Our dealers want a twin-hopper radio-controlled bait boat for carp anglers who fish beyond casting range, day and night. We'd build about 150 a year. It's a premium product, so a good boat matters more than the last bit of cost. The dealers also do the repairs: they must be able to change the propulsion and steering wear parts without cutting the boat open.

It carries two loads of bait, 1 kg each, and drops them separately. It has to fit a car boot, so no more than 850 mm long and 350 mm wide, and weigh at most 6 kg with its battery. People carry it one-handed and would like it to hang level. I want two hours at full throttle, and it must get home against a 10 m/s wind. It should float within 3 degrees of level, full or empty, with the deck joint above the water, and stay dry inside. A 12 mm finger mustn't reach anything that spins, and weed and line should slide off. At night you must see which way it's heading. The battery charges in place and swaps on the bank without tools. Include a stand that leaves at least 25 mm under the lowest part.

It has to take the electronics we buy in: autopilot 62 x 38 x 16 mm, sonar box 60 x 32 x 16, satellite receiver with compass 40 x 40 x 12, and a sonar transducer with a 26 mm body that looks straight down into the water. We have a general workshop for metal, wood, plastics and laminates, with printers and an electronics bench, and the usual outside suppliers for moulding, casting, cutting, welding and plating.

The designer's answer:

## What the water and the bank ask for

I estimate the boat at 4.8 kg. With 2 kg of bait that is 6.8 kg, or 67 N, so the handle is designed for 70 N. Each hopper carries 10 N. The bow faces a 10 m/s wind with about 0.04 m²: 0.5 x 1.2 x 10² x 0.04 = 2.4 N. The propeller should give about 20 N for 9 A, an estimate still to be tested, so most of the thrust is left for moving through the water.

## Where the weight goes

| Choice | Taken | Alternative, and why it loses |
|---|---|---|
| Hull | One hull, 315 mm wide | Two 120 mm hulls and a 110 mm tunnel fill the 350 mm. A single motor or battery then lies 115 mm off the centreline, or has to be doubled. |
| Bait release | Hoppers that tip over the side | Bottom doors need open wells. Two of 185 x 49 mm, flooded 40 mm deep, lose 0.7 kg of lift. |
| Steering | One propeller and a rudder | Two propellers steer without a rudder, but double the motors, seals and guards. |
| Battery | Across the boat, ahead of the motor | 270 mm further aft, its 1.15 kg moves the laden centre of gravity 46 mm aft, where the bait already sinks the stern. |
| Handle | On the spine between the hoppers | On the hatch it is nearer the empty boat's weight, but then the hatch latch carries the boat. |

The hoppers stand in deck pockets that are open outboard, so spray drains over the side.

## Tipping a kilogram over the side

Each hopper is bolted to an 8 mm stainless rod, which a standard servo turns directly through a splined coupler. The bait's centre lies 32 mm inboard of the rod: 10 N x 0.032 m = 0.32 N m, or about 0.35 N m with the hopper. The servo gives 0.7 N m steadily and 2 N m at stall. Travel is 110 degrees. The outboard wall leans out 25 degrees, so at full tip it slopes down at 45 degrees and the bait slides off. Bait still stuck there pulls with a similar lever, 34 mm.

## A thin shaft at 10,000 rpm

The 800 rpm/V motor reaches 10,080 rpm at 12.6 V. It gives 0.18 N m steadily; the propeller asks 0.09. A 4 mm steel shaft whirls at about 7.7/L² Hz. Over the 217 mm from stern bush to bearing that is 9,800 rpm, inside the running range. A centre bush cuts the longest span to 147 mm and raises it to 21,000 rpm.

Thrust ahead bears on the stern bush's flange: 20 N on 49 mm² is 0.4 MPa, at 3.5 m/s. Its wear is to be tested. A lip seal keeps the forward ball bearing dry. One shaft log holds both stern tube and motor plate, so they start in line; the plate can shift 0.5 mm while the coupling centres the motor.

## Steering from under the hatch

A servo at the stern would be shut in by the glued deck. It stands beside the motor instead and works the tiller through a 295 mm link. Arm and tiller are both 20 mm, so the rudder follows 1:1, 35 degrees each way. Even the full 20 N on the blade's middle, 15 mm behind the stock, asks only 0.3 N m of the servo's 0.7. The rudder tube ends about 30 mm above the laden waterline, so the hull doesn't depend on its O-ring.

## Fingers, weed and line

Nine 3 mm bars inside two hoops leave gaps of at most 11.5 mm. The blades clear them by more than 5 mm. Each bar rises forward at 35 degrees, so weed and line slide down and off. The aft end stays open round the rudder.

## Materials and processes at 150 a year

| Pieces | Material | Process and what it asks |
|---|---|---|
| Hull, deck, hatch, hoppers | ABS | Vacuum-formed and routed: one cheap tool each, leaning walls, rounded edges |
| Beds, battery tray, servo and rod supports, shelf feet, hatch hooks, stop, latch block | ABS | Filament printing; mostly built up from the glue face |
| Shaft log | PA12 | Nylon powder printing: no support in its slanted bore |
| Shelves, hopper pads, hatch rib, transom strip | ABS | Laser-cut sheet |
| Hatch gasket, module pads | Foam | Laser-cut |
| Motor bracket, backing plate, steering link | Aluminium 5052 | Laser-cut; the link is bent |
| Handle, knob, couplers, tiller | Aluminium 6061 | Milled; turned; turned and broached; laser-cut |
| Hopper rods, propeller shaft; rudder stock | Stainless 303; 304 | Ground, flats milled |
| Stern and rudder tubes, rudder hub, thrust spacer | Brass C360 | Turned |
| Rudder blade, seal retainer | Brass C260 | Laser-cut |
| Stern and centre bushes | Phosphor bronze | Turned |
| Guard | Stainless 304 | Bent strip and wire, laser-cut feet, TIG-welded |
| Power board | FR4 | Etched and soldered |
| Stand | PVC pipe | Sawn, glued in elbows |

Motor, propeller, coupling, servos, battery, speed controller, lamps, hatch switch and its magnet, seals, plastic bushes and fasteners are bought.

## Power and wiring

The pack holds 25 Ah and gives 12.6 V when full. The drive has its own 30 A fuse. A 5 A fuse feeds autopilot, hopper servos, sonar and lamps, so these outlive a blown drive fuse. The steering servo doesn't: the speed controller feeds it. The main switch works a relay that cuts every drive. Lifting the hatch does the same: its magnet holds a reed switch under the coaming closed, and the relay's coil is fed through both switches. Leads cross the boat over the shaft log, through windows in the battery tray or in clips under the deck, clear of the steering link. The compass stands on a stern mast, away from motor, pack and magnet. White lamps face forward and red ones aft.

## Building and mending it

Log, beds, tray and transducer are bonded into the open hull. Shaft, motor, rudder, guard and electronics follow. The deck is fitted out upside down, wired, tested and glued on; then come hoppers, battery and hatch.

To swap the battery, undo the knob, plug and strap, lift the pack 38 mm, move it 92 mm aft over the motor and take it out through the hatch. Four M3 screws in blind bosses release the guard without opening the hull. Propeller, rudder blade, lower bush and O-ring then come off from outside.

## Check against the brief

| Target | Verdict |
|---|---|
| 850 x 350 mm | Met with the hoppers shut: 753 x 315 mm |
| 6 kg with battery | Met on the estimate of 4.8 kg; to be weighed |
| 1 kg a hopper, dropped separately | Load and separate drop met; volume missed for most bait. A hopper holds about 0.78 litres level, so 1 kg fits only if the bait weighs about 1.3 kg a litre or is heaped. Each hopper must grow until 1 kg of the lightest bait fits level; heel, servo load and how deep the tipped rim dips into the water then need new sums. |
| Two hours at full throttle | 25 Ah / 10 A = 2.5 h; to be tested |
| Home against 10 m/s | 2.4 N of 20 N; speed to be tested, and so is radio range beyond casting distance |
| Within 3 degrees of level | Estimated 2.3 bow down empty, 1.3 bow up full; to be tested. Missed with only one hopper full: it heels about 8 degrees. Bait nearer the middle couldn't tip over the side: would the buyer accept 8 degrees, or what bigger hoppers and taller sides make of it, between drops? |
| Deck joint above water, dry inside | Estimated 8 mm clear at the stern when full, 4 mm with only one hopper full. Missed while a single full hopper tips: a corner dips about 7 mm under for a moment, so the glued seam must be watertight; to be tested, with hatch gasket, rod grommets and shaft seal. The hull's sides must rise by more than 7 mm; the heel that they and the bigger hoppers add has to be worked out. |
| Carried one-handed, level | One-handed met: 47 N empty, on one grip with 39 mm under it; level missed. Empty, the weight lies about 140 mm ahead of the grip's middle, and the boat hangs 40 to 50 degrees bow down. Full, it still hangs about 25 to 45 degrees down, so the open hoppers have to be filled at the water. The grip must move forward, on a deck-mounted bail that hinges over the empty boat's weight and folds clear of hatch and hoppers; its place has to be worked out. Bait shifts the weight about 50 mm aft, so full the boat would then hang stern down. |
| 12 mm finger | Propeller: met from the sides, below and ahead, but by only 0.5 mm, so each welded guard is tried with a 12 mm gauge; missed from astern. The guard must run on past the rudder and end in a grille with the same gaps. Its longer bars would cover the two aft guard screws, so a new place for these has to be worked out. Weed that slips in between the bars could gather on the grille; its drag and weed are to be tested. Motor: with the hatch off its turning bell can be touched, so the hatch switch opens the main relay as the hatch is lifted; whether the bell stops before a finger gets there is to be tested. Coupling: met, the slot in its housing is 8 mm wide. |
| Weed and line | To be tested |
| Heading seen at night | Met from ahead and astern by lamp colours; range and the view from abeam to be tested |
| Charge in place, swap without tools | Met: the power board's charging socket is reached through the hatch. Knob, plug and strap are undone by hand, and the 112 x 72 mm pack passes an opening 118 mm long and at least 116 mm wide. |
| Wear parts without cutting | Partly missed: tiller, stock, upper rudder bush and the link with its aft bush are shut in by the deck. It needs a screwed, sealed cover above the tiller to change them through, and the handle's aft foot must move forward to make room. Propulsion met: with the pack out, motor, coupling, bearing and seal leave through the hatch; shaft and bronze bushes come out astern. |
| Bought-in electronics | Met at the sizes given: two boxes on the shelves, receiver on the mast, transducer through a 26.4 mm hole in the bottom |
| 25 mm under the lowest part | Met: 34 mm under the guard |
| Premium cost | Not costed |

The model that follows doesn't have the grille, the bigger hoppers, the taller sides, the tiller cover, the handle's aft foot further forward or the bail yet. All of these hold up its release, and so do the buyer's answer on heel and the test of how fast the bell stops.

design.py (build123d, millimetres) builds the pieces and their assembly, and ends with product, the parts list, where each made piece names the folder of its shop programs. Its other words: bodies: what moves as one, the first standing still; joins: how the copies of a body hold; joints: a tree, each at 0 in the pose drawn; loops: pins that close a linkage; cables: drawn only; order: each copy with the way it comes from, and how far; show: about six seconds of the product at work; in_place: wound, tied or threaded where it sits; carries: the load of its use; yearly: how many are made in a year; spec: the ratings, loads, sizes and flows of such a product; drives: what moves each axis; tools: tool points with their payload; balances: it walks, flies, swims or balances. Part 1 of 3:

FILE: design.py
import math
from functools import cache

from build123d import *


# Twin-hopper bait boat on its stand. x runs to starboard, y forward from the transom.
# Deck sizes rise from the lower edge of the lip, keel sizes from the underside of the hull's centre pad.
SIDES = (1, -1)  # starboard, port
PITCH = 2  # the lip rises toward the bow, the keel lies level
KEEL_Z = -55  # under the transom
DRAFT = 3
EDGE_ROUND = 4
GLUE = 0.1  # bond line
DECK_WALL = 2.2  # what forming leaves of 3 mm sheet
HULL_WALL = 2.3
HATCH_WALL = 1.8
HOPPER_WALL = 1.8
CLEARANCE = {3: 3.4, 4: 4.5, 5: 5.5}  # holes for screws
PILOT = {2.9: 2.3, 3.9: 3.1}  # holes for tapping screws
PILOT_DEPTH = 12

# Deck
LIP_PLAN = [(149, -3, 10), (155, 220, 4000), (158, 440, 900), (144, 570, 220), (78, 677, 500), (18, 750, 24)]  # x, y, radius
LIP_TOP = 9
DECK_TOP = 82
# y, x of the wall's foot, then x and z of the knuckle, the ledge, the ridge, the crown and the flat in the middle
DECK_STERN = (-10, 144, 140, 67, 135, 72, 131, 82, 60, 82, 20, 82)
DECK_ROWS = [
    (310, 149, 145, 67, 140, 72, 136, 82, 60, 82, 20, 82),
    (390, 149, 145, 67, 140, 72, 136, 82, 60, 82, 20, 82),
    (450, 148, 144, 67, 139, 72, 134, 82, 60, 82, 20, 82),
    (480, 146, 142, 66, 134, 70, 128, 82, 60, 82, 20, 82),
    (510, 142, 138, 54, 114, 56, 105, 80, 58, 82, 19, 82),
    (570, 125, 120, 47, 102, 51, 89, 74, 42, 77, 14, 77),
    (605, 110, 105, 42, 90, 46, 76, 67, 27, 71, 10, 69),
    (635, 94, 89, 38, 76, 42, 63, 59, 26, 64, 8, 49),
    (690, 60, 55, 28, 46, 32, 35, 42, 15, 45, 6, 44),
    (713, 42, 38, 23, 32, 26, 24, 34, 11, 37, 4, 37),
    (735, 17, 16, 15, 14, 19, 11, 25, 7, 29, 3, 30),
]
DECK_BLENDS = (0, 3, 3, 4.5, 8, 6)  # at each of those corners
FLUTE_BLENDS = (0, 5, 11, 10, 20, 8)  # the same ahead of the shoulder lamps
SPINE = (39, 7, 290, 45)  # half width at its foot, height, where it ends, lean of its sides
TROUGH = (14, 60, 58)  # half width of its floor, where it begins, lean of its sides
SPINE_BLEND = 8  # on its crests and in the trough
POCKET_X = 48  # inner wall, at the height of the rod
POCKET_FLOOR = 13.5
POCKET_LENGTH = 223
POCKET_ROUND = 6
NOSE = (0, 742, 19)
NOSE_POD = (18, 55, 22, 8)  # radius, length, depth of its sides, edge radius
BOW_POD = (20, 120, 26, 4)
SHOULDER_POD = (13, 40, 22, 4)
POD_BLEND = 3  # where the shoulder lamps' pods meet the deck
ANTENNA_PAD = 8  # radius
COAMING_PLAN = [(106, 328, 16), (108, 385, 180), (90, 461, 22), (57, 483, 22), (0, 486, 380)]
OPENING_PLAN = [(91, 342, 10), (93, 385, 160), (77, 450, 12), (62, 460, 12)]

# Fittings on the deck
BOW_LAMP = (0, 637, 66)
SHOULDER_LAMP = (123, 508, 66)
STERN_LAMP = (112, 44)  # x, z
BOW_LAMP_SIZES = (30, 6, 24, 20, 28)  # bezel and its height, lens, thread and its length
MARKER_SIZES = (14, 4, 9, 10, 14)  # the same
LAMP_PLAY = 0.2
ANTENNA = (66, 554, 79)
ANTENNA_LEAN = 4
ANTENNA_HEIGHT = 215
SMA_THREAD, SMA_HOLE = 6.35, 6.5  # SMA bulkhead socket, 1/4-36
SMA_LENGTH, SMA_PLUG = 11, 13  # of the socket's thread; top of the antenna's coupling nut over the deck
STUB = (-66, 298, DECK_TOP)
STUB_HEIGHT = 66
SWITCH = (54, 296, DECK_TOP)
PANEL_THREAD, PANEL_HOLE = 6, 6.2  # switch and stub antenna, M6 x 0.75
HANDLE_Y = 204.5  # its middle
HANDLE_WIDTH = 24
HANDLE_OUTSIDE = [(100.5, 0), (100.5, 19), (63.5, 44)]  # from the middle, over the deck
HANDLE_INSIDE = [(87.5, 0), (87.5, 18), (60, 39)]
HANDLE_BLENDS = ((3, 30), (7, 25))  # at knee and shoulder: outside, inside
HANDLE_ROUND = 1.5  # on the edges of both sides
HANDLE_SEAM = (18, 0.5, 0.4)  # round each foot: height over the deck, width, depth
HANDLE_PITCH = 188  # between its screws
HANDLE_TAP, HANDLE_DRILL = 13, 16  # depths
BACKING = (26, 212, 3)

# Hatch
HATCH_PLAN = [(122, 312, 22), (125, 385, 200), (104, 470, 25), (64, 498, 25), (0, 502, 400)]  # x, y, radius
HATCH_FOOT, HATCH_TOP = 86, 105
GASKET = (6.5, 12.5, 6)  # its edges inside the coaming's foot, thickness; soft closed-cell EPDM, 15 kPa at 25%
HATCH_GAP = 4.1  # over the coaming: about 60 N squeeze the foam by 30% at the hooks, and by 24% where the hatch bows most
COAMING_TOP = HATCH_TOP - HATCH_WALL - HATCH_GAP
HATCH_FLANGE = 5
HATCH_LEAN = 22
KNOB_Y = 468
KNOB = (10, 14, 14)  # across its foot and its top, height
KNOB_STUD, KNOB_NECK = 16.5, (3.8, 2.5)  # M5
KNOB_SEAL = (5, KNOB[0], 1.5)  # rubber washer, squeezed by a fifth
HATCH_STOP = (CLEARANCE[5], 9, HATCH_GAP - GLUE)  # glued under the hatch: the knob draws it down on the coaming
HOOK = (24, 18, 7, 5)  # width, length, reach and thickness of its toe
HOOK_RAMP = (5, 3)  # length and height: it leads in while the hatch lies on the unsqueezed foam
HOOK_X = 68  # one at each aft corner
HATCH_RIB = (140, 12, 4, 9)  # length, depth, thickness, bevel of its ends: it spreads the knob's pull to the forward corners
HATCH_RIB_Y = 444
HATCH_GLUE_Z = HATCH_TOP - HATCH_WALL - GLUE  # top of hooks and rib
LATCH = (30, 16, 15)  # width, length, height
HATCH_SWITCH = (23, 14, 6)  # reed switch under the coaming: it opens the main relay when the hatch is lifted off
HATCH_MAGNET = (10, 5, 3)  # under the hatch; it passes over the coaming
HATCH_SWITCH_X = -30  # both lie to port of the latch block

# Hull, in keel sizes
HULL_SHEER = 100  # above the flange everywhere
# y, x of the side at HULL_SHEER, then x and z of the chine, the groove's two sides, the outer strake, the hollow's two sides, the inner strake and the pad
HULL_ROWS = [
    (60, 149, 127, -2, 111, 9, 97, 9, 84, -10, 72, 1, 55, 1, 46, -12, 38, 0),
    (300, 149, 129, 4, 111, 9, 97, 9, 84, -10, 72, 1, 55, 1, 46, -12, 38, 0),
    (470, 147, 127, 5, 111, 9, 97, 9, 84, -10, 72, 1, 55, 1, 46, -12, 38, 0),
    (530, 142, 118, 9, 102, 13, 91, 11, 79, -1, 68, 4, 52, 2, 43, -5, 34, 0),
    (580, 126, 98, 19, 86, 20, 76, 17, 66, 10, 56, 11, 43, 8, 34, 4, 24, 4),
    (630, 99, 70, 34, 61, 31, 54, 28, 47, 23, 39, 21, 30, 17, 22, 14, 12, 12),
    (675, 66, 41, 51, 36, 47, 31, 43, 27, 40, 22, 37, 17, 34, 12, 31, 6, 29),
    (713, 38, 22, 72, 19, 69, 17, 67, 15, 65, 12, 63, 9, 61, 6, 59, 3, 58),
    (745, 15, 12, 95, 11, 94, 9, 93, 8, 92, 6, 91, 5, 90, 3, 89, 1, 89),
]
HULL_BLENDS = (0, 8, 6, 6, 8, 6, 6, 7, 2)
HULL_STEP = (23, 28, 4, 3)  # on each side of the pad at the transom: x of its root and its edge, depth, blend
HULL_STEP_Y = 34  # from here it fades into the first row
HULL_TRANSOM = (12, 14)  # y at the lip's lower edge, rake in degrees
FLANGE_TOP = LIP_TOP - DECK_WALL - GLUE  # the hull's flange is glued under the deck's lip
FLANGE_INSET = 4
TRANSOM_STRIP = (281, 11, 6)  # inside the deck's transom, where the lip is too narrow to glue on: bedded in thick cement from side wall to side wall, it gives the seam a land of 11
BED_Z = HULL_WALL + GLUE  # underside of all that is glued to the pad
BED_WIDTH, BED_FLOOR = 70, 3

# Hoppers, in sizes from the middle of the rod
ROD_X, ROD_Y, ROD_Z = 120, 168, 33
HOPPER_TRAVEL = 110  # from its rim on the deck to its wall over the lip; both ends are set at the servo
HOPPER_Z = (-9, 54)  # underside, rim
HOPPER_SIDES = (62.5, 94, 7)  # at the rod's height: to the inboard wall and to each end inside, to the outboard wall's outside
HOPPER_LEANS = (6, 10, 25)  # of the same walls
HOPPER_BELLY = (58, 6.5)  # half length of the outboard wall's flat, how far its ends fall back
HOPPER_CORNERS = (8, 12, 20)  # radii of the well: inboard, outboard, at the creases beside the flat
RIM_CORNERS = (1, 4, 20)  # the same, before the rim's width is added
HOPPER_FLANGE, HOPPER_LIP, HOPPER_ROLL = 8, 4.8, 3  # the rim's width, how far it is turned down, the radius of both its edges
HOPPER_SCREW_PITCH = 84
ROD_D, ROD_PLAY = 8, 0.05
ROD_ENDS = (-127, 138)
ROD_FLAT = 3  # from its axis
ROD_FLAT_LENGTH = 10  # under each nut and the set screw
HOPPER_PAD = (10, 100, HOPPER_SIDES[2] - ROD_FLAT)
GROMMET = (14.5, 11, 1.5)  # rim, hole in the wall, thickness of each rim
BLOCK_Y = POCKET_LENGTH / 2 + DECK_WALL + GLUE  # where the bearing blocks lie on the pocket's end walls
BLOCK_BASE, BLOCK_BOSS = 28, 20
BUSH_Y = 125  # seat of the bushes' flanges
ROD_BUSH = (8, 10, 7.5, 15, 1)  # bore, outside, length, flange and its thickness
COUPLER_Y = BUSH_Y + ROD_BUSH[4] + 0.2
COUPLER = (18, 17, 13, 6)  # diameter, length, depth of the rod's bore, place of the set screw

# Standard servo with a 25-tooth spline
SERVO_CASE = (40.4, 20, 10, 26.7)  # length, width, above and below the underside of its ears
SERVO_AXIS = 10.1  # from the end where the lead leaves
SERVO_EARS = (54.5, 2.5)
SERVO_HOLES = (49.5, 10)
SERVO_COLLAR = 11.6  # its top, over the underside of the ears
SERVO_LEAD = -22.7
SPLINE = (5.9, 5.3, 25, 3.8)  # tips, roots, teeth, height
SPLINE_PLAY = 0.06
SERVO_MIDDLE = SERVO_AXIS - SERVO_CASE[0] / 2
SERVO_SCREWS = [(SERVO_MIDDLE + i * SERVO_HOLES[0] / 2, j * SERVO_HOLES[1] / 2) for i in SIDES for j in SIDES]
SERVO_Y = COUPLER_Y + COUPLER[1] + 0.4 + SERVO_COLLAR  # ears of the hopper servos, from the middle of the rod
TOWER = (9, 22)  # the posts under a servo's ears
TOWER_PLAY = 0.4  # at each end of the case

# Shaft line, in sizes along the shaft from the aft end of the stern tube
# To grease it, guard and rudder blade come off and the shaft is drawn aft and smeared, so the seal never bears more than the lake's head.
SHAFT_START = (0, 137, -25)  # keel sizes
SHAFT_ANGLE = 12
SHAFT_D, SHAFT_PLAY = 4, 0.01
SHAFT_ENDS = (-13, 240)
SHAFT_THREAD_END = -0.5  # M4
SHAFT_FLAT = (1.6, 6)  # from the axis, length
RUN_OUT = 4  # radius at the end of a flat, so that it passes a seal without a nick
STERN_TUBE = (10, 6, 230)  # outside, bore, length
BEARING = (4, 8, 3)  # MR84, on the dry side of the seal; it takes the thrust astern
SEAL = (4, 7, 2)
RETAINER = (5.8, 7.8, 0.5)  # a ring behind the bearing's outer ring: it keeps the seal on its shoulder, and off all that turns
BEARING_SEAT, SEAL_SEAT = BEARING[1] - 0.01, SEAL[1] - 0.04  # both can be drawn again
BEARING_DEPTH = BEARING[2] + RETAINER[2]
SEAL_DEPTH = BEARING_DEPTH + SEAL[2] + 0.1
SPACER = (4.1, 5.8, 3)
STERN_BUSH = (4.05, 8.03, 11.2, 10, 1.2)  # bore, outside, length, flange and its thickness; it runs wet, and its flange takes the thrust ahead
THRUST_WASHER = (4.3, 9, 0.8)  # ISO 7089, stainless; it turns with the nut, and runs greased on that flange
SHAFT_FLOAT = 0.1  # end play, set with a feeler at the washer before the coupling is screwed tight
CENTRE_BUSH = (4.2, 7.03, 8)  # it keeps the shaft from whirling
AFT_BORES = [(8, 11), (7.2, 72), (7, 80)]  # diameter and depth: the stern bush's seat, a relief, the centre bush's seat
PROPELLER_NUT = 3.2  # height
PROPELLER = (42, 9, 16, 30)  # diameter, hub and its length, pitch
COUPLING = (16, 23, 3.5)  # diameter, length, set screws from its ends; each shaft ends in its 7 mm hub, short of the cuts
COUPLING_S = STERN_TUBE[2] + SPACER[2]
MOTOR_FACE = 267
MOTOR = (42, 50, 12)  # diameter, length, length of its fixed base
MOTOR_SHAFT = (5, 18, 2)  # diameter, length, flat from the axis
MOTOR_PCD = 25  # four M3, as on 42 mm outrunners
MOTOR_LEADS = (2.6, 6, 9.4)  # from its face
BRACKET = (66, 38, 3)  # a flat plate on the mouth of the coupling's housing
BRACKET_BORE, BRACKET_ROUND = 12, 6
BRACKET_S = MOTOR_FACE - BRACKET[2]
BRACKET_HOLE = 5  # for M4: the plate floats until the coupling has lined the motor up
CHEEK_X, CHEEK = 27, 4  # the two webs that carry the housing, and their thickness
BRACKET_SCREWS = [(i * CHEEK_X, j * 13) for i in SIDES for j in SIDES]
HOUSING = [(10, STERN_TUBE[2] + 1.5), (10, 251), (16.5, 258), (16.5, BRACKET_S)]  # inside: radius, place
HOUSING_WALL, HOUSING_SLOT = 2.6, 8  # the slot takes a key for the set screws, but no finger
TUBE_STOP = 8.6  # bore of the shoulder that the stern tube is pushed up to
INSERT = (4, 5, 6)  # heat-set, M4: bore, outside, length
INSERT_BOSS = (11, 10, 8)  # diameter, length, depth of its hole

# Battery and its tray, in keel sizes
# The pack lies across the boat just ahead of the motor, where it balances the bait: with 2 kg aboard the boat floats within 1.5 degrees of level.
# The weight then lies ahead of the handle, and the boat is carried bow down.
# It is charged in place. To change it: unplug it, open the strap, and lift it aft over the motor and out through the hatch.
BATTERY, BATTERY_ROUND = (112, 72, 68), 11
BATTERY_AT = (0, 504, 26)  # middle of its underside
BATTERY_OUTLET = (-30, -22, 16, 5)  # where its leads leave to port: x, y, width, height over its top
BATTERY_WAY = (38, 92)  # up, then aft, to stand under the opening
TRAY = (92, 518, 530)  # width; forward end of its base, where the pad begins to rise, and of its cheeks' feet
TRAY_CHEEK, TRAY_PLAY, TRAY_LEAD_IN = 5, 0.5, 2  # thickness of the two walls under the pack; at each horn; on horns and ears
TRAY_HORN = (8, 16)  # length, height over the pack's underside
TRAY_EAR = (36, 8, 22, 5)  # width, thickness, height over the pack's underside, gusset at its root
STRAP = (16, 1.5)  # width, thickness
STRAP_SLOT = (18, 3, 14)  # length, height, upper edge over the pack's underside
LEAD_WINDOW = (20, 14, 5)  # in each cheek, for the leads that cross the boat: length, height, corner radius
LEAD_WINDOW_AT = (474.5, 14)  # y, z

# Printed beds and the shelves, in keel sizes
LOG_SLOT = (16, 176, 292, 4.5)  # in the hull: width, ends, corner radius
LOG = (28, 172, 300)  # its flange round the slot: width, ends
LOG_FOOT = (2 * CHEEK_X + CHEEK, 296, 410)  # under its cheeks: width, ends
LOG_WINDOW = (40, 322, 390)  # in that foot
POTTING = 0.2  # round the tubes and the skeg
STERN_BED = (33, 230)  # its fork takes the log's flange
MOTOR_BED = (84, 290, 449)  # width, ends; it lies round the log's foot
MAST = (46, 112, 14, 32)  # on the stern bed, where the compass is far from motor and pack: y, top, across its column and its head
BEAM = (3.5, 12)  # underside and top of the ribs that reach out to the hull's hollows
SHELF = (49, 127, 284, 464, 3)  # inboard and outboard edge, ends, thickness
SHELF_Z = 26  # underside
SHELF_TOP = SHELF_Z + SHELF[4]
SHELF_NOTCH = (74, 349, 420)  # for the steering servo and its lead: outboard edge, ends
SHELF_POST, SHELF_FOOT = 58, 104  # x: posts of the motor bed, feet on the hull's grooves
SHELF_STATIONS = (323, 444)  # y of both
FOOT_WIDTH = 12
SHELF_POSTS = [(side * SHELF_POST, y) for side in SIDES for y in SHELF_STATIONS]
TRANSDUCER_Y = 492
TRANSDUCER = (26, 36, 18)  # body, flange, height
TRANSDUCER_GLAND = (6, 17, 11, -15)  # where its lead leaves: diameter, reach from the axis, height, turn from starboard

# Steering, in keel sizes
# The tube ends 30 mm above the laden waterline, so the hull stays dry whatever becomes of the O-ring.
# Servo, arm and link end lie under the hatch; blade, lower bush and O-ring come off from outside, once the guard is unscrewed.
RUDDER_Y = 90  # the propeller unscrews ahead of the blade
RUDDER_TRAVEL = 35
RUDDER_TUBE = (8, 4.5, 85)  # outside, bore, top; it is packed with grease
RUDDER_COLLAR = (12, 1)  # under the hull
RUDDER_FOOT = -RUDDER_COLLAR[1] - GLUE
RUDDER_BUSH = (4, 5.5, 6, 9.5, 0.75)
O_RING, O_RING_ROOM = 1, 1.5  # cord, length of its gland behind the lower bush; it keeps the grease in
RUDDER_SEAT_D = RUDDER_BUSH[1]  # H7, in the tube and in the link's eyes: the bushes are sold oversize, and close to their running size in it
RUDDER_SEAT = RUDDER_BUSH[2] - RUDDER_BUSH[4] + O_RING_ROOM  # depth, at both ends
RUDDER_POST = (16, 80)  # diameter, top
STOCK_D = 3.95
STOCK_FOOT = -12
STOCK_FLAT, STOCK_FLAT_LENGTH = 1.5, 5  # from its axis, from each end
HUB = (9, 32, 12, 18)  # diameter, length, depth of its bore and of its slit
HUB_TOP = RUDDER_FOOT - RUDDER_BUSH[4] - 0.1
HUB_SCREW_Z = STOCK_FOOT + STOCK_FLAT_LENGTH / 2
BLADE_ROOT = HUB_TOP - HUB[1] + HUB[3]
BLADE = [(8, BLADE_ROOT), (-5, BLADE_ROOT), (-5, -2), (-38, -5), (-38, -45), (8, -45)]  # ahead of the stock, z
BLADE_ROUNDS = (3, 0.3, 2, 4, 12, 8)
BLADE_T, BLADE_SLOT = 0.8, 0.9
TILLER_Z = RUDDER_TUBE[2] + RUDDER_BUSH[4] + 0.1
TILLER = (20, 14, 6)  # reach, width, thickness
LINK_Z = TILLER_Z + TILLER[2]
LINK = (295, 10, 3, 16)  # between its pivots, width, thickness and bend radius, from each pivot to its bend
LINK_SKEW = 12  # it runs between the pockets to the servo beside the motor; tiller and servo arm stand square to it, to port
LINK_BUSH = (4, 5.5, 4, 9.5, 0.75)
PIVOT_SHOULDER = 5  # the bushes float on it
HORN_T = 5.5
STEERING_Z = 32  # underside of the servo's ears
ARM_Z = STEERING_Z + SERVO_COLLAR + 0.5 + HORN_T  # top of its arm
LEAD_WAY = (3, 9)  # radius of the groove down the aft post, width of the arch through it

# Propeller guard, in keel sizes
GUARD_WIRE = 3
HOOP_STRIP = (2, 6)  # thickness, width
GUARD_R, GUARD_Z = 32, -26  # radius and centre of the hoops
HOOP_LEG = -GUARD_Z - 0.2  # its ends stand in the feet
HOOPS_Y = (74, 144)
GUARD_FOOT = (25, 36, 60, 236, 2)  # inboard and outboard edge, ends, thickness
FOOT_WING = (10, 200)  # it takes the two lowest bars: inboard edge, where it begins
FOOT_PLAY = 0.3  # in the slots for hoops and bars
GUARD_SCREWS = [(side * 30, y) for side in SIDES for y in (65, 222)]
GUARD_INSERT = (3, 4, 6)  # heat-set, M3: bore, outside, length
GUARD_BOSS = (9, 11, 8)  # on the stern bed, blind and sealed with cement, so that no screw opens the hull: diameter, height, depth of its hole
BAR_R = GUARD_R - (HOOP_STRIP[0] + GUARD_WIRE) / 2  # the bars lie inside the hoops
BAR_PITCH, BAR_COUNT = 14.5, 4  # round the hoop from the keel bar, on each side: no gap passes a 12 mm finger
BAR_Y = (HOOPS_Y[0] - HOOP_STRIP[1] / 2, 152)  # aft end, bend
BAR_RAMP, BAR_BEND = 35, 6  # from its bend each bar rises to a foot or to the skeg, and sheds weed and line
BAR_TOE = (8, -1.6)  # each side bar ends level, sunk in a slot of its foot: length, z
KEEL_BAR_END = -19.5  # z of its tip
BAR_SOCKET = (GUARD_WIRE + 0.5, 9, 7, 14)  # in the skeg, for that tip: bore, boss, depth, how far the boss runs on into the skeg

# Electronics on the shelves, in keel sizes
PAD = (30, 30, 3)  # foam tape
UNIT_Z = SHELF_TOP + PAD[2]
BOARD_AT = (-88, 398)
BOARD, BOARD_ROUND = (78, 120, 1.6), 3
BOARD_HOLES = [(i * 34, j * 55) for i in SIDES for j in SIDES]
STANDOFF = 6
BOARD_Z = SHELF_TOP + STANDOFF
XT60_PITCH, XT60_SOCKET = 7.2, 10.1  # between the pins of an XT60 plug; height of its socket on the board
XT60_GRIP = (8.1, 15.6, 8)  # what stands out of the socket
# from the board's middle, all upright: XT60 sockets, the charger's XT30 socket, JST XH headers
BATTERY_PLUG, CONTROLLER_PLUG, CHARGE_SOCKET = (23, -18.5), (23, -40.5), (30.5, 1.5)
HEADERS = {"switch": (-27, -18), "stern lamps": (-33, -3.5), "port servo": (-33, 7.5), "starboard servo": (-33, 20.5),
           "shoulder lamps": (-33, 32.5), "bow lamp": (-33, 42.5), "sonar": (-5, 53.5), "autopilot": (13.75, 53.5),
           "hatch switch": (-10, 40)}
CONTROLLER_AT, CONTROLLER = (-96, 304), (54, 44, 22)
CONTROLLER_LEADS = [(CONTROLLER[0] / 2, k * XT60_PITCH, 9) for k in range(-2, 3)]  # three phases, minus, plus
AUTOPILOT_AT, AUTOPILOT = (83, 443), (62, 38, 16)
SONAR_AT, SONAR = (106, 304), (32, 60, 16)
GPS = (40, 40, 12)
CLIP = (12, 1.5, 5)  # base and its thickness, room for the lead
# in deck sizes, with their turn: under the port pocket's floor and the spine for the stern lamps,
# behind the hatch for the switch and the stub antenna, ahead of it for the other lamps
CLIP_SEATS = [*[(-112, y, POCKET_FLOOR - DECK_WALL, 0) for y in (240, 100)], (0, 25, DECK_TOP + SPINE[1] - DECK_WALL, 90),
              *[(x, y, DECK_TOP - DECK_WALL, 90) for x, y in ((0, 320), (-35, 495), (35, 495))]]
BED_CLIPS = [(22, y) for y in (130, 180)]  # on the stern bed, for the satellite receiver
# sockets in each unit's own sizes: place, the way that they face
CONTROLLER_PORTS = {"signal": ((0, 22, 4), (0, 1, 0))}
AUTOPILOT_PORTS = {"controller": ((23, -19, 4), (0, -1, 0)), "rudder": ((11, -19, 4), (0, -1, 0)), "sonar": ((24, -11, 16), (0, 0, 1)),
                   "board": ((-15, 19, 10), (0, 1, 0)), "gps": ((-15, 11, 16), (0, 0, 1)), "antenna": ((5, 11, 16), (0, 0, 1))}
SONAR_PORTS = {"supply": ((8, 10, 16), (0, 0, 1)), "data": ((-4, 22, 16), (0, 0, 1)), "transducer": ((-8, -30, 9), (0, -1, 0)), "antenna": ((-8, -5, 16), (0, 0, 1))}
GPS_PORTS = {"data": ((20, 0, 6), (1, 0, 0))}

# Stand, in keel sizes
PIPE = (20, 2)  # outside, wall
ELBOW = (27, 25, 14)  # outside of its sockets, from its corner to their mouths, their depth
STAND_X = 104
STAND_Y = (50, 440)
RAIL_Z = -4.7  # where the elbows meet the hull's grooves
STAND_DROP = 75  # its foot stands in the grass
PIPE_STOP = ELBOW[1] - ELBOW[2]
RAIL_LENGTH = STAND_Y[1] - STAND_Y[0] - 2 * PIPE_STOP
LEG_LENGTH = STAND_DROP - 2 * PIPE_STOP
CROSS_LENGTH = 2 * STAND_X - 2 * PIPE_STOP

UP = (Align.CENTER, Align.CENTER, Align.MIN)
DOWN = (Align.CENTER, Align.CENTER, Align.MAX)


def slope(degrees):
    return math.tan(math.radians(degrees))


def facing(point):
    """The plane of a drafted face that looks forward."""
    return Plane(point, x_dir=(-1, 0, 0), z_dir=(0, 1, slope(DRAFT)))


# Places in deck sizes, z out of the surface
FLOOR = Pos(0, 0, KEEL_Z) * Rot(-PITCH, 0, 0)  # origin of the keel sizes
BOW_SEAT = facing(BOW_LAMP).location
SHOULDER_SEATS = [facing((side * SHOULDER_LAMP[0], *SHOULDER_LAMP[1:])).location for side in SIDES]
STERN_SEATS = [Pos(side * STERN_LAMP[0], STERN_LAMP[1] * slope(DRAFT), STERN_LAMP[1]) * Rot(90 - DRAFT, 0, 0) for side in SIDES]
ANTENNA_SEAT = Pos(ANTENNA) * Rot(-ANTENNA_LEAN, 0, 0)
ROD_MIDDLES = [Pos(side * ROD_X, ROD_Y, ROD_Z) for side in SIDES]
GROMMET_SEATS = [rod * Rot(0, 0, turn) * Pos(0, POCKET_LENGTH / 2, 0) * Rot(90 - DRAFT, 0, 0) for rod in ROD_MIDDLES for turn in (0, 180)]
HANDLE_SEATS = [Pos(0, HANDLE_Y + end * HANDLE_PITCH / 2, DECK_TOP) for end in SIDES]
DECK_HOLES = [
    (BOW_SEAT, BOW_LAMP_SIZES[3] + LAMP_PLAY),
    *[(seat, MARKER_SIZES[3] + LAMP_PLAY) for seat in SHOULDER_SEATS + STERN_SEATS],
    *[(seat, GROMMET[1]) for seat in GROMMET_SEATS],
    *[(seat, CLEARANCE[5]) for seat in (*HANDLE_SEATS, Pos(0, KNOB_Y, COAMING_TOP))],
    (ANTENNA_SEAT, SMA_HOLE), (Pos(STUB), PANEL_HOLE), (Pos(SWITCH), PANEL_HOLE),
]
HULL_HOLES = [(FLOOR * Pos(x, y, 0) * Rot(180, 0, 0), d) for x, y, d in
              [(0, RUDDER_Y, RUDDER_TUBE[0] + 2 * POTTING), *[(x, y, CLEARANCE[3]) for x, y in GUARD_SCREWS]]]
HOPPER_HOLES = [Pos(0, end * HOPPER_SCREW_PITCH / 2, 0) * Rot(0, HOPPER_LEANS[2] - 90, 0) for end in SIDES]

# Places in keel sizes
SHAFT_LINE = Pos(SHAFT_START) * Rot(SHAFT_ANGLE - 90, 0, 0)  # z forward along the shaft, y down
MOTOR_SEAT = SHAFT_LINE * Pos(0, 0, MOTOR_FACE)
RUDDER_AXIS = Pos(0, RUDDER_Y, 0) * Rot(0, 0, 180)  # x to port
TILLER_AXIS = RUDDER_AXIS * Rot(0, 0, -LINK_SKEW)  # y from the servo to the rudder
STEERING_AXIS = TILLER_AXIS * Pos(0, -LINK[0], 0)
STEERING_SEAT = Pos(STEERING_AXIS.position) * Pos(0, 0, STEERING_Z) * Rot(0, 0, -90)  # its lead leaves aft
GLAND_SEAT = Pos(0, 0, TRANSDUCER_GLAND[2]) * Rot(0, 0, TRANSDUCER_GLAND[3]) * Rot(0, 90, 0)  # on the transducer, z along its lead


def bar_seat(number):
    """x and z of a guard bar on the hoops, counted to starboard from the keel bar."""
    angle = min(number * BAR_PITCH / BAR_R, math.pi / 2)
    return BAR_R * math.sin(angle), GUARD_Z - BAR_R * math.cos(angle) + (number * BAR_PITCH - angle * BAR_R)


def bar_path(number):
    """y and z of its aft end, its bends and its tip."""
    z, end = bar_seat(number)[1], BAR_TOE[1] if number else KEEL_BAR_END
    y = BAR_Y[1] + (end - z) / slope(BAR_RAMP)
    ramp = [(BAR_Y[0], z), (BAR_Y[1], z), (y, end)]
    return [*ramp, (y + BAR_TOE[0], end)] if number else ramp


KEEL_BAR_TIP = Pos(0, *bar_path(0)[-1]) * Rot(BAR_RAMP - 90, 0, 0)  # z along its ramp


# The shapes of the shells

def faired(rows, count):
    """Rows at even steps of their first size, on curves that pass through the given rows and never overshoot them."""
    rates = [[(v - u) / (b[0] - a[0]) for u, v in zip(a, b)] for a, b in zip(rows, rows[1:])]
    slopes = [rates[0], *([2 * p * q / (p + q) if p * q > 0 else 0 for p, q in zip(a, b)] for a, b in zip(rates, rates[1:])), rates[-1]]
    out = []
    for i in range(count):
        y = rows[0][0] + (rows[-1][0] - rows[0][0]) * i / (count - 1)
        k = max(k for k in range(len(rows) - 1) if rows[k][0] <= y)
        h = rows[k + 1][0] - rows[k][0]
        t = (y - rows[k][0]) / h
        out.append([(1 + 2 * t) * (1 - t) ** 2 * a + t * (1 - t) ** 2 * h * p + t * t * (3 - 2 * t) * b + t * t * (t - 1) * h * q for a, b, p, q in zip(rows[k], rows[k + 1], slopes[k], slopes[k + 1])])
    return out


def section(y, corners, blends, insets):
    """A polygon across the boat at y, each corner rounded over the length of its blend, each side moved in by its inset."""
    sides = [b - a for a, b in zip(corners, corners[1:] + corners[:1])]
    turn = math.copysign(1, sum(p.cross(s).Z for p, s in zip(corners, sides)))
    inward = [Vector(-s.Y, s.X).normalized() * turn for s in sides]
    tips = [corner + (inward[i - 1] * insets[i - 1] + inward[i] * insets[i]) / (1 + inward[i - 1].dot(inward[i])) for i, corner in enumerate(corners)]
    runs = [(b - a).normalized() for a, b in zip(tips, tips[1:] + tips[:1])]
    rounds = []
    for i, (corner, tip, blend) in enumerate(zip(corners, tips, blends)):
        before, after = [tip + runs[k] * runs[k].dot(corner - tip + sides[k].normalized() * way * min(blend, 0.43 * sides[k].length)) for k, way in ((i - 1, -1), (i, 1))]
        rounds.append([Vector(p.X, y, p.Y) for p in ((before, tip, after) if blend else (tip,))])
    edges = []
    for here, ahead in zip(rounds, rounds[1:] + rounds[:1]):
        edges += [Edge.make_bezier(*here)] if len(here) > 1 else []
        edges.append(Edge.make_line(here[-1], ahead[0]))
    return Wire(edges)


def sections(rows, base, wall):
    """Sections wall inside the surface through rows of y, x at the height base, x and z of each corner, and the blends of all."""
    rings = []
    for y, foot, *sizes in rows:
        count = len(sizes) // 3
        half = [Vector(foot, base), *map(Vector, sizes[0:2 * count:2], sizes[1:2 * count:2])]
        rings.append((y, half + [Vector(-p.X, p.Y) for p in reversed(half)], sizes[2 * count:] + sizes[2 * count:][::-1]))
    out = []
    for k, (y, corners, blends) in enumerate(rings):
        (y0, aft, _), (y1, fore, _) = rings[max(k - 1, 0)], rings[min(k + 1, len(rings) - 1)]
        insets = []
        for i, j in zip(range(len(corners)), [*range(1, len(corners)), 0]):
            side = (corners[j] - corners[i]).normalized()
            rake = side.cross(fore[i] - aft[i] + fore[j] - aft[j]).Z / (2 * (y1 - y0)) if k > 1 else 0
            insets.append(wall * math.hypot(1, rake))
        out.append(section(y, corners, blends, insets))
    return out


def plan(half, inset=0.0, z=0.0, about=Axis.Y):
    """A face at height z from the corners (x, y, radius) of its half, mirrored about an axis, its edge moved in by inset."""
    other = [(-x, y, r) for x, y, r in half if x] if about == Axis.Y else [(x, -y, r) for x, y, r in half if y]
    corners = half + other[::-1]
    with BuildSketch(mode=Mode.PRIVATE) as sketch:
        Polygon(*[c[:2] for c in corners], align=None)
        for x, y, radius in corners:
            fillet(sketch.vertices().sort_by_distance((x, y, 0))[0], radius)
    edge = sketch.face().outer_wire()
    return Face(edge.offset_2d(-inset) if inset else edge).moved(Pos(0, 0, z))


def slab(width, y0, y1, radius, z):
    """A rounded rectangle on the centreline, from y0 to y1, at height z."""
    with BuildSketch(Plane.XY.offset(z), mode=Mode.PRIVATE) as sketch:
        with Locations((0, (y0 + y1) / 2)):
            RectangleRounded(width, y1 - y0, radius)
    return sketch.sketch.face()


def pod(face, radius, length, sides, edge, wall):
    """A round-topped housing that ends in a flat face."""
    with BuildPart(mode=Mode.PRIVATE) as body:
        with BuildSketch(Plane(face).offset(-wall)):
            with BuildLine():
                r, lean = radius - wall, math.radians(DRAFT)
                x, z = r * math.cos(lean), r * math.sin(lean)
                ThreePointArc((x, z), (0, r), (-x, z))
                Polyline((-x, z), (-x - sides * slope(DRAFT), z - sides), (x + sides * slope(DRAFT), z - sides), (x, z))
            make_face()
        extrude(amount=wall - length)
        fillet(body.faces().sort_by(Axis.Y)[-1].edges().sort_by(Axis.Z)[1:], edge - wall)
    return body.part


def pocket_room(wall):
    """The starboard hopper pocket, grown by wall."""
    with BuildPart(mode=Mode.PRIVATE) as pocket:
        heights = (POCKET_FLOOR - wall, 2 * DECK_TOP)
        grown = [wall + (z - ROD_Z) * slope(DRAFT) for z in heights]
        loft([slab(200 + 2 * g, ROD_Y - POCKET_LENGTH / 2 - g, ROD_Y + POCKET_LENGTH / 2 + g, 2 * POCKET_ROUND + g, z).moved(Pos(POCKET_X + 100, 0))
              for g, z in zip(grown, heights)], ruled=True)
        fillet(pocket.edges().group_by(Axis.Z)[0], POCKET_ROUND + wall)
    return pocket.part


def spine_body(wall):
    """The raised spine between the pockets, with the trough under the handle."""
    half, height, end, lean = SPINE
    floor, start, flare = TROUGH
    foot = DECK_TOP - wall
    with BuildPart(mode=Mode.PRIVATE) as trough:
        back = wall * slope((90 - flare) / 2)
        extrude(slab(2 * (floor + back), start - back, 2 * end, 10 + back, foot), height + 1, taper=-flare)
        fillet(trough.edges().group_by(Axis.Z)[0], SPINE_BLEND + wall)
    with BuildPart(mode=Mode.PRIVATE) as spine:
        back = wall * slope((90 - lean) / 2)
        extrude(slab(2 * (half - back), -30, end - back, 24 - back, foot), height, taper=lean)
        fillet(spine.edges().group_by(Axis.Z)[-1], SPINE_BLEND - wall)
        extrude(slab(2 * (half + 2), -35, end + 5, 3, foot), -1)  # the strip of deck that it blends into
        fillet(spine.faces().filter_by(Axis.Z).sort_by(Axis.Z)[-2].inner_wires()[0].edges(), EDGE_ROUND + wall)
        skin = spine.part.shell()
        add(trough.part, mode=Mode.SUBTRACT)
        fillet([e for e in spine.edges() if e.center().Z > foot + 1.5 and skin.distance_to(e @ 0.5) + trough.part.distance_to(e @ 0.5) < 0.001], SPINE_BLEND - wall)
    return spine.part


@cache
def deck_body(wall):
    """The deck as a solid, wall inside its outer surface: with the deck's own wall, its forming tool."""
    rows = [(*row, *(DECK_BLENDS if row[0] < SHOULDER_LAMP[1] else FLUTE_BLENDS)) for row in DECK_ROWS]
    wires = sections([(*DECK_STERN, *DECK_BLENDS), *faired(rows, 36)], -8, wall)
    with BuildPart(mode=Mode.PRIVATE) as lip:
        extrude(plan(LIP_PLAN, wall - 10 * slope(DRAFT), -10), 10 + LIP_TOP - wall, dir=(0, 0, 1), taper=DRAFT)
        fillet(lip.edges().group_by(Axis.Z)[-1], EDGE_ROUND - wall)
    with BuildPart(mode=Mode.PRIVATE) as coaming:
        extrude(plan(COAMING_PLAN, wall, DECK_TOP - 6), COAMING_TOP - DECK_TOP + 6 - wall, dir=(0, 0, 1), taper=2 * DRAFT)
        fillet(coaming.edges().group_by(Axis.Z)[-1], EDGE_ROUND - wall)
    with BuildPart(mode=Mode.PRIVATE) as pad:
        with Locations(ANTENNA_SEAT * Pos(0, 0, -wall)):
            Cone(ANTENNA_PAD + 10 - wall * slope(22.5), ANTENNA_PAD - wall * slope(22.5), 10, align=DOWN)
        fillet(pad.edges().group_by(Axis.Z)[-1], EDGE_ROUND - wall)
    nose_pod, bow_pod = pod(facing(NOSE).location, *NOSE_POD, wall), pod(BOW_SEAT, *BOW_POD, wall)
    shoulder_pods = [pod(seat, *SHOULDER_POD, wall) for seat in SHOULDER_SEATS]
    with BuildPart(mode=Mode.PRIVATE) as foredeck:
        add(Solid.make_loft(wires[1:]))
        for body in shoulder_pods:
            add(body)
            fillet(foredeck.edges(Select.NEW), POD_BLEND + wall)
    with BuildPart(mode=Mode.PRIVATE) as deck:
        add(Solid.make_loft(wires[:2], ruled=True))
        skin, pocket = deck.part.shell(), pocket_room(wall)
        add(pocket, mode=Mode.SUBTRACT)
        fillet([e for e in deck.edges() if skin.distance_to(e @ 0.5) + pocket.distance_to(e @ 0.5) < 0.001], EDGE_ROUND - wall)
        add(spine_body(wall))
        split(bisect_by=Plane((0, 0, 0), z_dir=(0, 1, -slope(DRAFT))).offset(wall))
        fillet([e for e in deck.faces().sort_by(Axis.Y)[0].edges() if e.center().Z > 0], EDGE_ROUND - wall)
        split(bisect_by=Plane.YZ)
        mirror(about=Plane.YZ)
        for body in (foredeck.part, nose_pod, lip.part, coaming.part, pad.part, bow_pod):
            add(body)
        fillet(deck.edges(Select.NEW), EDGE_ROUND + wall)  # where the bow lamp's pod meets the foredeck
    return deck.part


@cache
def hull_body(wall):
    """The hull as a solid that stands above its flange, wall inside its outer surface."""
    rows = [(*row, *HULL_BLENDS) for row in HULL_ROWS]
    wires = [FLOOR * w for w in sections([(-10, *rows[0][1:]), *faired(rows, 40)], HULL_SHEER, wall)]
    start, rake = HULL_TRANSOM
    root, edge, depth, blend = HULL_STEP
    first, *outboard, _ = HULL_ROWS[0]
    stern = [(y, *outboard, z, edge, z, root, 0, *HULL_BLENDS, blend, blend) for y, z in ((HULL_STEP_Y, -depth), (first, 0))]
    stepped, faded = [FLOOR * w for w in sections(stern, HULL_SHEER, wall)]
    with BuildPart(mode=Mode.PRIVATE) as hull:
        extrude(Face(stepped), HULL_STEP_Y + 10, dir=-Plane(FLOOR).y_dir)
        split(bisect_by=Plane((0, start, 0), z_dir=(0, 1, slope(rake))).offset(wall))
        fillet(hull.faces().sort_by(Axis.Y)[0].edges().sort_by(Axis.Z)[:-1], EDGE_ROUND - wall)
        add(Solid.make_loft([stepped, faded], ruled=True))
        add(Solid.make_loft(wires[1:]))
    return hull.part


def hatch_body(wall):
    """The dome of the hatch, wall inside its outer surface."""
    with BuildPart(mode=Mode.PRIVATE) as dome:
        extrude(plan(HATCH_PLAN, HATCH_FLANGE + wall / math.cos(math.radians(HATCH_LEAN)), HATCH_FOOT), HATCH_TOP - HATCH_FOOT - wall, dir=(0, 0, 1), taper=HATCH_LEAN)
        fillet(dome.edges().group_by(Axis.Z)[-1], EDGE_ROUND - wall)
    return dome.part


def well_plan(z, wall, grown=0.0, radii=HOPPER_CORNERS):
    """The hopper's well at height z, wall outside its inner face."""
    stand_off = (wall, wall, wall - HOPPER_WALL)
    back, end, front = [z * slope(lean) + out / math.cos(math.radians(lean)) for lean, out in zip(HOPPER_LEANS, stand_off)]
    back, end, front = -back - HOPPER_SIDES[0], end + HOPPER_SIDES[1], front - HOPPER_SIDES[2] / math.cos(math.radians(HOPPER_LEANS[2]))
    corners = [(back, end), (front - HOPPER_BELLY[1], end), (front, HOPPER_BELLY[0])]
    return plan([(*corner, radius + wall) for corner, radius in zip(corners, radii)], -grown, z, Axis.X)


def hopper_body(wall):
    """What lies under the hopper's inner face and its rolled rim, wall below them."""
    floor, rim = HOPPER_Z
    with BuildPart(mode=Mode.PRIVATE) as well:
        loft([well_plan(floor + HOPPER_WALL - wall, wall), well_plan(rim - wall, wall)], ruled=True)
        fillet(well.edges().group_by(Axis.Z)[0], EDGE_ROUND + wall)
    with BuildPart(mode=Mode.PRIVATE) as body:
        extrude(well_plan(rim, 0, HOPPER_FLANGE - wall, RIM_CORNERS).moved(Pos(0, 0, -wall)), rim - wall - floor + 10, dir=(0, 0, -1), taper=-DRAFT)
        fillet(body.edges().group_by(Axis.Z)[-1], HOPPER_ROLL - wall)
        add(well.part, mode=Mode.SUBTRACT)
        fillet(body.faces().filter_by(Axis.Z).sort_by(Axis.Z)[-1].inner_wires()[0].edges(), HOPPER_ROLL - wall)
    return body.part


def hull_openings():
    """The slot for the skeg and the hole for the transducer, in the plane of the flange's top."""
    width, aft, fore, radius = LOG_SLOT
    aft, fore, middle = [(FLOOR * Pos(0, y, HULL_WALL / 2)).position.Y for y in (aft, fore, TRANSDUCER_Y)]
    hole = Face(Wire.make_circle(TRANSDUCER[0] / 2 + POTTING, Plane((0, middle, FLANGE_TOP))))
    return [slab(width, aft, fore, radius, FLANGE_TOP), hole]


# Formed shells

def make_deck():
    with BuildPart() as deck:
        add(deck_body(0))
        add(deck_body(DECK_WALL), mode=Mode.SUBTRACT)
        split(bisect_by=Plane.XY)
        extrude(plan(OPENING_PLAN, 0, COAMING_TOP), 2 * DECK_WALL, both=True, mode=Mode.SUBTRACT)
        for seat, d in DECK_HOLES:
            with Locations(seat * Pos(0, 0, -DECK_WALL / 2)):
                Cylinder(d / 2, DECK_WALL + 1, mode=Mode.SUBTRACT)
    return deck.part


def make_hull():
    with BuildPart() as hull:
        add(hull_body(0))
        split(bisect_by=Plane.XY.offset(FLANGE_TOP), keep=Keep.BOTTOM)
        extrude(plan(LIP_PLAN, FLANGE_INSET, FLANGE_TOP), HULL_WALL, dir=(0, 0, -1))
        add(hull_body(HULL_WALL), mode=Mode.SUBTRACT)
        extrude(hull_openings(), HULL_SHEER, dir=(0, 0, -1), mode=Mode.SUBTRACT)
        for seat, d in HULL_HOLES:
            with Locations(seat):
                Cylinder(d / 2, 4 * HULL_WALL, mode=Mode.SUBTRACT)
    return hull.part


def make_hatch():
    with BuildPart() as hatch:
        add(hatch_body(0))
        extrude(plan(HATCH_PLAN, 0, HATCH_FOOT), HATCH_WALL, dir=(0, 0, 1))
        add(hatch_body(HATCH_WALL), mode=Mode.SUBTRACT)
        with Locations((0, KNOB_Y, HATCH_TOP)):
            Hole(CLEARANCE[5] / 2, 2 * HATCH_WALL)
    return hatch.part


def make_hopper():
    floor, rim = HOPPER_Z
    with BuildPart() as hopper:
        add(hopper_body(0))
        add(hopper_body(HOPPER_WALL), mode=Mode.SUBTRACT)
        with BuildSketch(Plane.XY.offset(rim - HOPPER_LIP)):  # the lip is trimmed level
            add(well_plan(rim, 0, 3 * HOPPER_FLANGE).moved(Pos(0, 0, -rim)))
            add(well_plan(rim, 0, HOPPER_FLANGE / 2).moved(Pos(0, 0, -rim)), mode=Mode.SUBTRACT)
        extrude(amount=2 * (floor - rim), mode=Mode.SUBTRACT)
        with Locations(*HOPPER_HOLES):
            Cylinder(CLEARANCE[3] / 2, 2 * HOPPER_SIDES[2], align=UP, mode=Mode.SUBTRACT)
    return hopper.part


def make_transom_strip():
    length, width, thickness = TRANSOM_STRIP
    with BuildPart() as strip:
        with BuildSketch():
            RectangleRounded(length, width, 2.5)
        extrude(amount=thickness)
    return strip.part


# Hatch fittings and handle

def make_hatch_gasket():
    outer, inner, thickness = GASKET
    with BuildPart() as gasket:
        extrude(plan(COAMING_PLAN, outer), thickness, dir=(0, 0, 1))
        extrude(plan(COAMING_PLAN, inner), thickness, dir=(0, 0, 1), mode=Mode.SUBTRACT)
    return gasket.part


def make_hatch_stop():
    bore, outside, height = HATCH_STOP
    with BuildPart() as stop:
        Cylinder(outside / 2, height, align=UP)
        Hole(bore / 2)
    return stop.part


def make_hatch_hook():
    """Glued under the hatch; its toe slides aft under the coaming. The origin is at the top of its aft face."""
    width, length, reach, toe = HOOK
    throat = HATCH_GLUE_Z - (COAMING_TOP - DECK_WALL - GLUE)
    with BuildPart() as hook:
        with BuildSketch(Plane.YZ):
            Polygon((0, 0), (0, -throat), (HOOK_RAMP[0] - reach, -throat), (-reach, -throat - HOOK_RAMP[1]), (-reach, -throat - toe),
                    (length / 3, -throat - toe), (length, -2), (length, 0), align=None)
        extrude(amount=width / 2, both=True)
    return hook.part


def make_hatch_rib():
    """Glued on edge under the hatch; that edge lies on the x axis."""
    length, depth, thickness, bevel = HATCH_RIB
    with BuildPart() as rib:
        with BuildSketch() as outline:
            Rectangle(length, depth, align=(Align.CENTER, Align.MAX))
            chamfer(outline.vertices().group_by(Axis.Y)[0], bevel)
        extrude(amount=thickness)
    return rib.part


def make_latch_block():
    """Glued under the coaming, it takes the knob's thread. The origin is at its top, under the knob."""
    width, length, height = LATCH
    with BuildPart() as block:
        extrude(slab(width, 1 - length / 2, 1 + length / 2, 3, 0), -height)
        Hole(3, 12)  # heat-set insert M5
    return block.part


def knob_profile():
    """Radius and height, from the tip of the stud to the middle of the top."""
    foot, top, height = KNOB
    neck, run_out = KNOB_NECK
    return [(0, -KNOB_STUD), (1.9, -KNOB_STUD), (2.5, 0.6 - KNOB_STUD), (2.5, -run_out), (neck / 2, -run_out), (neck / 2, 0),
            (foot / 2, 0), (top / 2, height - 1), (top / 2 - 1, height), (0, height)]


def turned(profile):
    """A solid of revolution about z, from radii and heights."""
    with BuildPart(mode=Mode.PRIVATE) as body:
        with BuildSketch(Plane.XZ):
            Polygon(*profile, align=None)
        revolve(axis=Axis.Z)
    return body.part


def make_knob():
    with BuildPart() as knob:
        with BuildSketch(Plane.XZ):
            Polygon(*knob_profile(), align=None)
        revolve(axis=Axis.Z)
    return knob.part


def handle_profile():
    """The handle seen from the side, its feet on the x axis."""
    with BuildSketch(mode=Mode.PRIVATE) as sketch:
        for half, blends, mode in zip((HANDLE_OUTSIDE, HANDLE_INSIDE), HANDLE_BLENDS, (Mode.ADD, Mode.SUBTRACT)):
            Polygon(*half, *[(-y, z) for y, z in reversed(half)], align=None, mode=mode)
            for (y, z), radius in zip(half[1:], blends):
                fillet([sketch.vertices().sort_by_distance((end * y, z, 0))[0] for end in SIDES], radius)
    return sketch.sketch


def seam_floors():
    """What the seam leaves of each foot, seen from above."""
    depth = HANDLE_SEAM[2]
    outer, inner = HANDLE_OUTSIDE[0][0] - depth, HANDLE_INSIDE[0][0]
    with BuildSketch(mode=Mode.PRIVATE) as floors:
        with GridLocations(0, outer + inner, 1, 2):
            RectangleRounded(HANDLE_WIDTH - 2 * depth, outer - inner, HANDLE_ROUND - depth)
    return floors.sketch


def make_handle():
    height, width, _ = HANDLE_SEAM
    with BuildPart() as handle:
        extrude(Plane.YZ * handle_profile(), HANDLE_WIDTH / 2, both=True)
        fillet([e for side in handle.faces().filter_by(Axis.X) for e in side.edges()], HANDLE_ROUND)
        with BuildSketch(Plane.XY.offset(height)):
            Rectangle(2 * HANDLE_WIDTH, 2 * HANDLE_PITCH)
            add(seam_floors(), mode=Mode.SUBTRACT)
        extrude(amount=width / 2, both=True, mode=Mode.SUBTRACT)
        with Locations(*[Pos(0, end * HANDLE_PITCH / 2, 0) * Rot(180, 0, 0) for end in SIDES]):
            Hole(2.5, HANDLE_TAP)  # M5
            Hole(2.1, HANDLE_DRILL)
    return handle.part


def make_backing_plate():
    width, length, thickness = BACKING
    with BuildPart() as plate:
        with BuildSketch():
            RectangleRounded(width, length, 5)
            with GridLocations(0, HANDLE_PITCH, 1, 2):
                Circle(CLEARANCE[5] / 2, mode=Mode.SUBTRACT)
        extrude(amount=thickness)
    return plate.part


# Hopper hinge

def rod_flats():
    """The side that each flat looks to (1: the hopper), and where it begins and ends."""
    screw = COUPLER_Y + COUPLER[3]
    return [(1, -HOPPER_PAD[1] / 2 - 1, HOPPER_PAD[1] / 2 + 1), (1, screw - ROD_FLAT_LENGTH / 2, ROD_ENDS[1]),
            *[(-1, (end * HOPPER_SCREW_PITCH - ROD_FLAT_LENGTH) / 2, (end * HOPPER_SCREW_PITCH + ROD_FLAT_LENGTH) / 2) for end in SIDES]]


def make_hopper_rod():
    aft, fore = ROD_ENDS
    with BuildPart() as rod:
        with Locations((0, 0, aft)):
            Cylinder((ROD_D - ROD_PLAY) / 2, fore - aft, align=UP)
        chamfer(rod.edges().filter_by(GeomType.CIRCLE), 0.5)
        for side, start, end in rod_flats():
            with Locations((side * (ROD_FLAT + 1), 0, start)):
                Box(2, ROD_D, end - start, align=UP, mode=Mode.SUBTRACT)
        with Locations(Plane.YZ), GridLocations(0, HOPPER_SCREW_PITCH, 1, 2):
            Hole(CLEARANCE[3] / 2, ROD_D)
    return rod.part


def make_hopper_pad():
    width, length, thickness = HOPPER_PAD
    with BuildPart() as pad:
        with BuildSketch():
            RectangleRounded(length, width, 2)
            with GridLocations(HOPPER_SCREW_PITCH, 0, 2, 1):
                Circle(CLEARANCE[3] / 2, mode=Mode.SUBTRACT)
        extrude(amount=thickness)
    return pad.part

def spline_points(play=0.0):
    """The outline of the servo's 25-tooth spline."""
    tips, roots, teeth, _ = SPLINE
    return [tuple(Vector(((roots if k % 2 else tips) + play) / 2, 0).rotate(Axis.Z, 180 * k / teeth))[:2] for k in range(2 * teeth)]


def make_coupler():
    d, length, depth, screw = COUPLER
    with BuildPart() as coupler:
        Cylinder(d / 2, length, align=UP)
        Cylinder(ROD_D / 2, depth, align=UP, mode=Mode.SUBTRACT)
        chamfer(coupler.edges().group_by(Axis.Z)[0] + coupler.edges().group_by(Axis.Z)[-1], 0.5)
        with BuildSketch():
            Polygon(*spline_points(SPLINE_PLAY), align=None)
        extrude(amount=length, mode=Mode.SUBTRACT)
        with Locations(Pos(0, 0, screw) * Rot(0, 90, 0)):
            Cylinder(2, d, align=UP, mode=Mode.SUBTRACT)  # M4
    return coupler.part


def bearing_block(top, reach):
    """A block that lies on a pocket's drafted end wall, from reach above the rod to top below it: its base, its boss and the room for grommet and bush."""
    height = BUSH_Y - GLUE - BLOCK_Y
    with BuildPart(mode=Mode.PRIVATE) as block:
        extrude(slab(BLOCK_BASE, -reach, top, 3, 0), BED_FLOOR)
        with Locations(Rot(DRAFT, 0, 0) * Pos(0, 0, height)):
            Cylinder(BLOCK_BOSS / 2, height - 1, align=DOWN)
            CounterSinkHole(ROD_BUSH[1] / 2 + GLUE, ROD_BUSH[1] / 2 + 0.5, height + 1, 90)
        room = GROMMET[0] / 2 + 0.5
        add(turned([(0, 0), (room, 0), (room, GROMMET[2] + 0.5), (0, GROMMET[2] + 0.5 + room)]), mode=Mode.SUBTRACT)
    return block.part


def make_rod_block():
    with BuildPart() as block:
        add(bearing_block(BLOCK_BASE / 2, BLOCK_BASE / 2))
    return block.part


def servo_towers(ears, height):
    """The two posts for a servo, with their pilot holes: ears is the servo's frame on their tops, and they reach down by height."""
    with BuildPart(mode=Mode.PRIVATE) as towers:
        with BuildSketch(ears):
            with Locations(*[(SERVO_MIDDLE + end * (SERVO_CASE[0] / 2 + TOWER_PLAY + TOWER[0] / 2), 0) for end in SIDES]):
                RectangleRounded(*TOWER, 1.5)
        extrude(amount=-height)
        with Locations(ears), Locations(*SERVO_SCREWS):
            Hole(PILOT[3.9] / 2, PILOT_DEPTH)
    return towers.part


def make_servo_bracket():
    height = SERVO_Y - SERVO_EARS[1] - BLOCK_Y
    half = SERVO_CASE[0] / 2 + TOWER[0] + 2
    with BuildPart() as bracket:
        add(servo_towers(Rot(DRAFT, 0, 0) * Pos(0, 0, height) * Rot(0, 0, 90), height + 3))
        split(bisect_by=Plane.XY)
        add(bearing_block(SERVO_MIDDLE + half, half - SERVO_MIDDLE))
        with BuildSketch(Plane.YZ):  # rib from the boss to the upper post
            post = SERVO_MIDDLE - SERVO_CASE[0] / 2 - TOWER[0] / 2
            Polygon((1 - BLOCK_BOSS / 2, 1), (1 - BLOCK_BOSS / 2, BUSH_Y - BLOCK_Y - 2), (post, height - PILOT_DEPTH), (post, 1), align=None)
        extrude(amount=1.5, both=True)
    return bracket.part


# Beds in the hull, drawn in keel sizes

def log_plan(play=0.0):
    """The log's flange and foot, on the hull's pad."""
    with BuildSketch(Plane.XY.offset(BED_Z), mode=Mode.PRIVATE) as outline:
        for width, start, end in (LOG, LOG_FOOT):
            with Locations((0, (start + end) / 2)):
                RectangleRounded(width + 2 * play, end - start + 2 * play, CHEEK / 4 + play)
    return outline.sketch


def make_stern_bed():
    """It is located by the rudder tube and by the log's flange, and carries the guard and the satellite receiver."""
    d, top = RUDDER_POST
    mast_y, mast_top, column, head = MAST
    boss, boss_height, boss_hole = GUARD_BOSS
    reach, floor = BED_WIDTH / 2 - 3, BED_Z + BED_FLOOR
    with BuildPart() as bed:
        extrude(slab(BED_WIDTH, *STERN_BED, 3, BED_Z), BED_FLOOR)
        extrude(log_plan(POTTING), BED_FLOOR, mode=Mode.SUBTRACT)
        with Locations(*[(x, y, BED_Z) for x, y in GUARD_SCREWS]):
            Cylinder(boss / 2, boss_height, align=UP)
            Cylinder(GUARD_INSERT[1] / 2, boss_hole, align=UP, mode=Mode.SUBTRACT)
        loft([slab(side, mast_y - side / 2, mast_y + side / 2, 3, z) for side, z in
              ((column, floor), (column, mast_top - 2 - (head - column)), (head, mast_top - 2), (head, mast_top))], ruled=True)
        with BuildSketch(Plane.XZ.offset(-RUDDER_Y)):  # gussets beside the rudder's post
            Polygon((-reach, floor), (reach, floor), (0, top), align=None)
        extrude(amount=CHEEK / 2, both=True)
        with BuildSketch(Plane.YZ):  # and along the boat, tied to the mast
            Polygon((mast_y, floor), (RUDDER_Y + reach, floor), (RUDDER_Y, top), (mast_y, top / 2), align=None)
        extrude(amount=CHEEK / 2, both=True)
        with Locations((0, RUDDER_Y, BED_Z)):
            Cylinder(d / 2, top - BED_Z, align=UP)
            with Locations(Rot(180, 0, 0)):
                CounterSinkHole(RUDDER_TUBE[0] / 2 + POTTING, RUDDER_TUBE[0] / 2 + 1, top, 90)
    return bed.part


def skeg():
    """The tongue that locates the log in the hull's slot, and what hangs from it."""
    slot, start, end, radius = LOG_SLOT
    tongue = slab(slot - 2 * POTTING, start + POTTING, end - POTTING, radius - POTTING, BED_Z)
    with BuildPart(mode=Mode.PRIVATE) as fin:
        with BuildSketch(Plane(SHAFT_LINE)):
            with Locations((0, -20)):
                SlotCenterToCenter(40, slot - 2 * POTTING, rotation=90)
        extrude(amount=STERN_TUBE[2])
        extrude(tongue, -40, mode=Mode.INTERSECT)
        extrude(tongue, -BED_Z)
    return fin.part


def steering_posts():
    """The servo's lead slides down a groove in the aft post, and its plug passes through the arch under it."""
    groove, arch = LEAD_WAY
    with BuildPart(mode=Mode.PRIVATE) as posts:
        add(servo_towers(STEERING_SEAT, STEERING_Z - BEAM[0]))
        with Locations(STEERING_SEAT * Pos(SERVO_AXIS + TOWER_PLAY, 0, 0)):
            Cylinder(groove, STEERING_Z, align=DOWN, mode=Mode.SUBTRACT)
            with Locations((0, 0, SERVO_LEAD + arch / 2)):
                Box(3 * TOWER[0], arch, STEERING_Z, align=DOWN, mode=Mode.SUBTRACT)
        for end in SIDES:  # ribs to the bed's floor
            x, y, _ = (STEERING_SEAT * Pos(SERVO_MIDDLE + end * SERVO_HOLES[0] / 2, 1 - TOWER[1] / 2, 0)).position
            with Locations((CHEEK_X, y, BEAM[0])):
                Box(x - CHEEK_X, CHEEK, BEAM[1] - BEAM[0], align=(Align.MIN, Align.CENTER, Align.MIN))
    return posts.part


def make_motor_bed():
    """It is located by the log's foot, and carries the steering servo and the shelves."""
    with BuildPart() as bed:
        extrude(slab(*MOTOR_BED, 3, BED_Z), BED_FLOOR)
        add(steering_posts())
        with Locations(*[(0, y, BEAM[0]) for y in SHELF_STATIONS]):
            Box(2 * SHELF_POST, CHEEK, BEAM[1] - BEAM[0], align=UP)
        with Locations(*[(*place, SHELF_Z) for place in SHELF_POSTS]):
            Cylinder(4.5, SHELF_Z - BEAM[0], align=DOWN)
            Hole(PILOT[2.9] / 2, PILOT_DEPTH)
        extrude(log_plan(POTTING), BEAM[1], mode=Mode.SUBTRACT)
    return bed.part
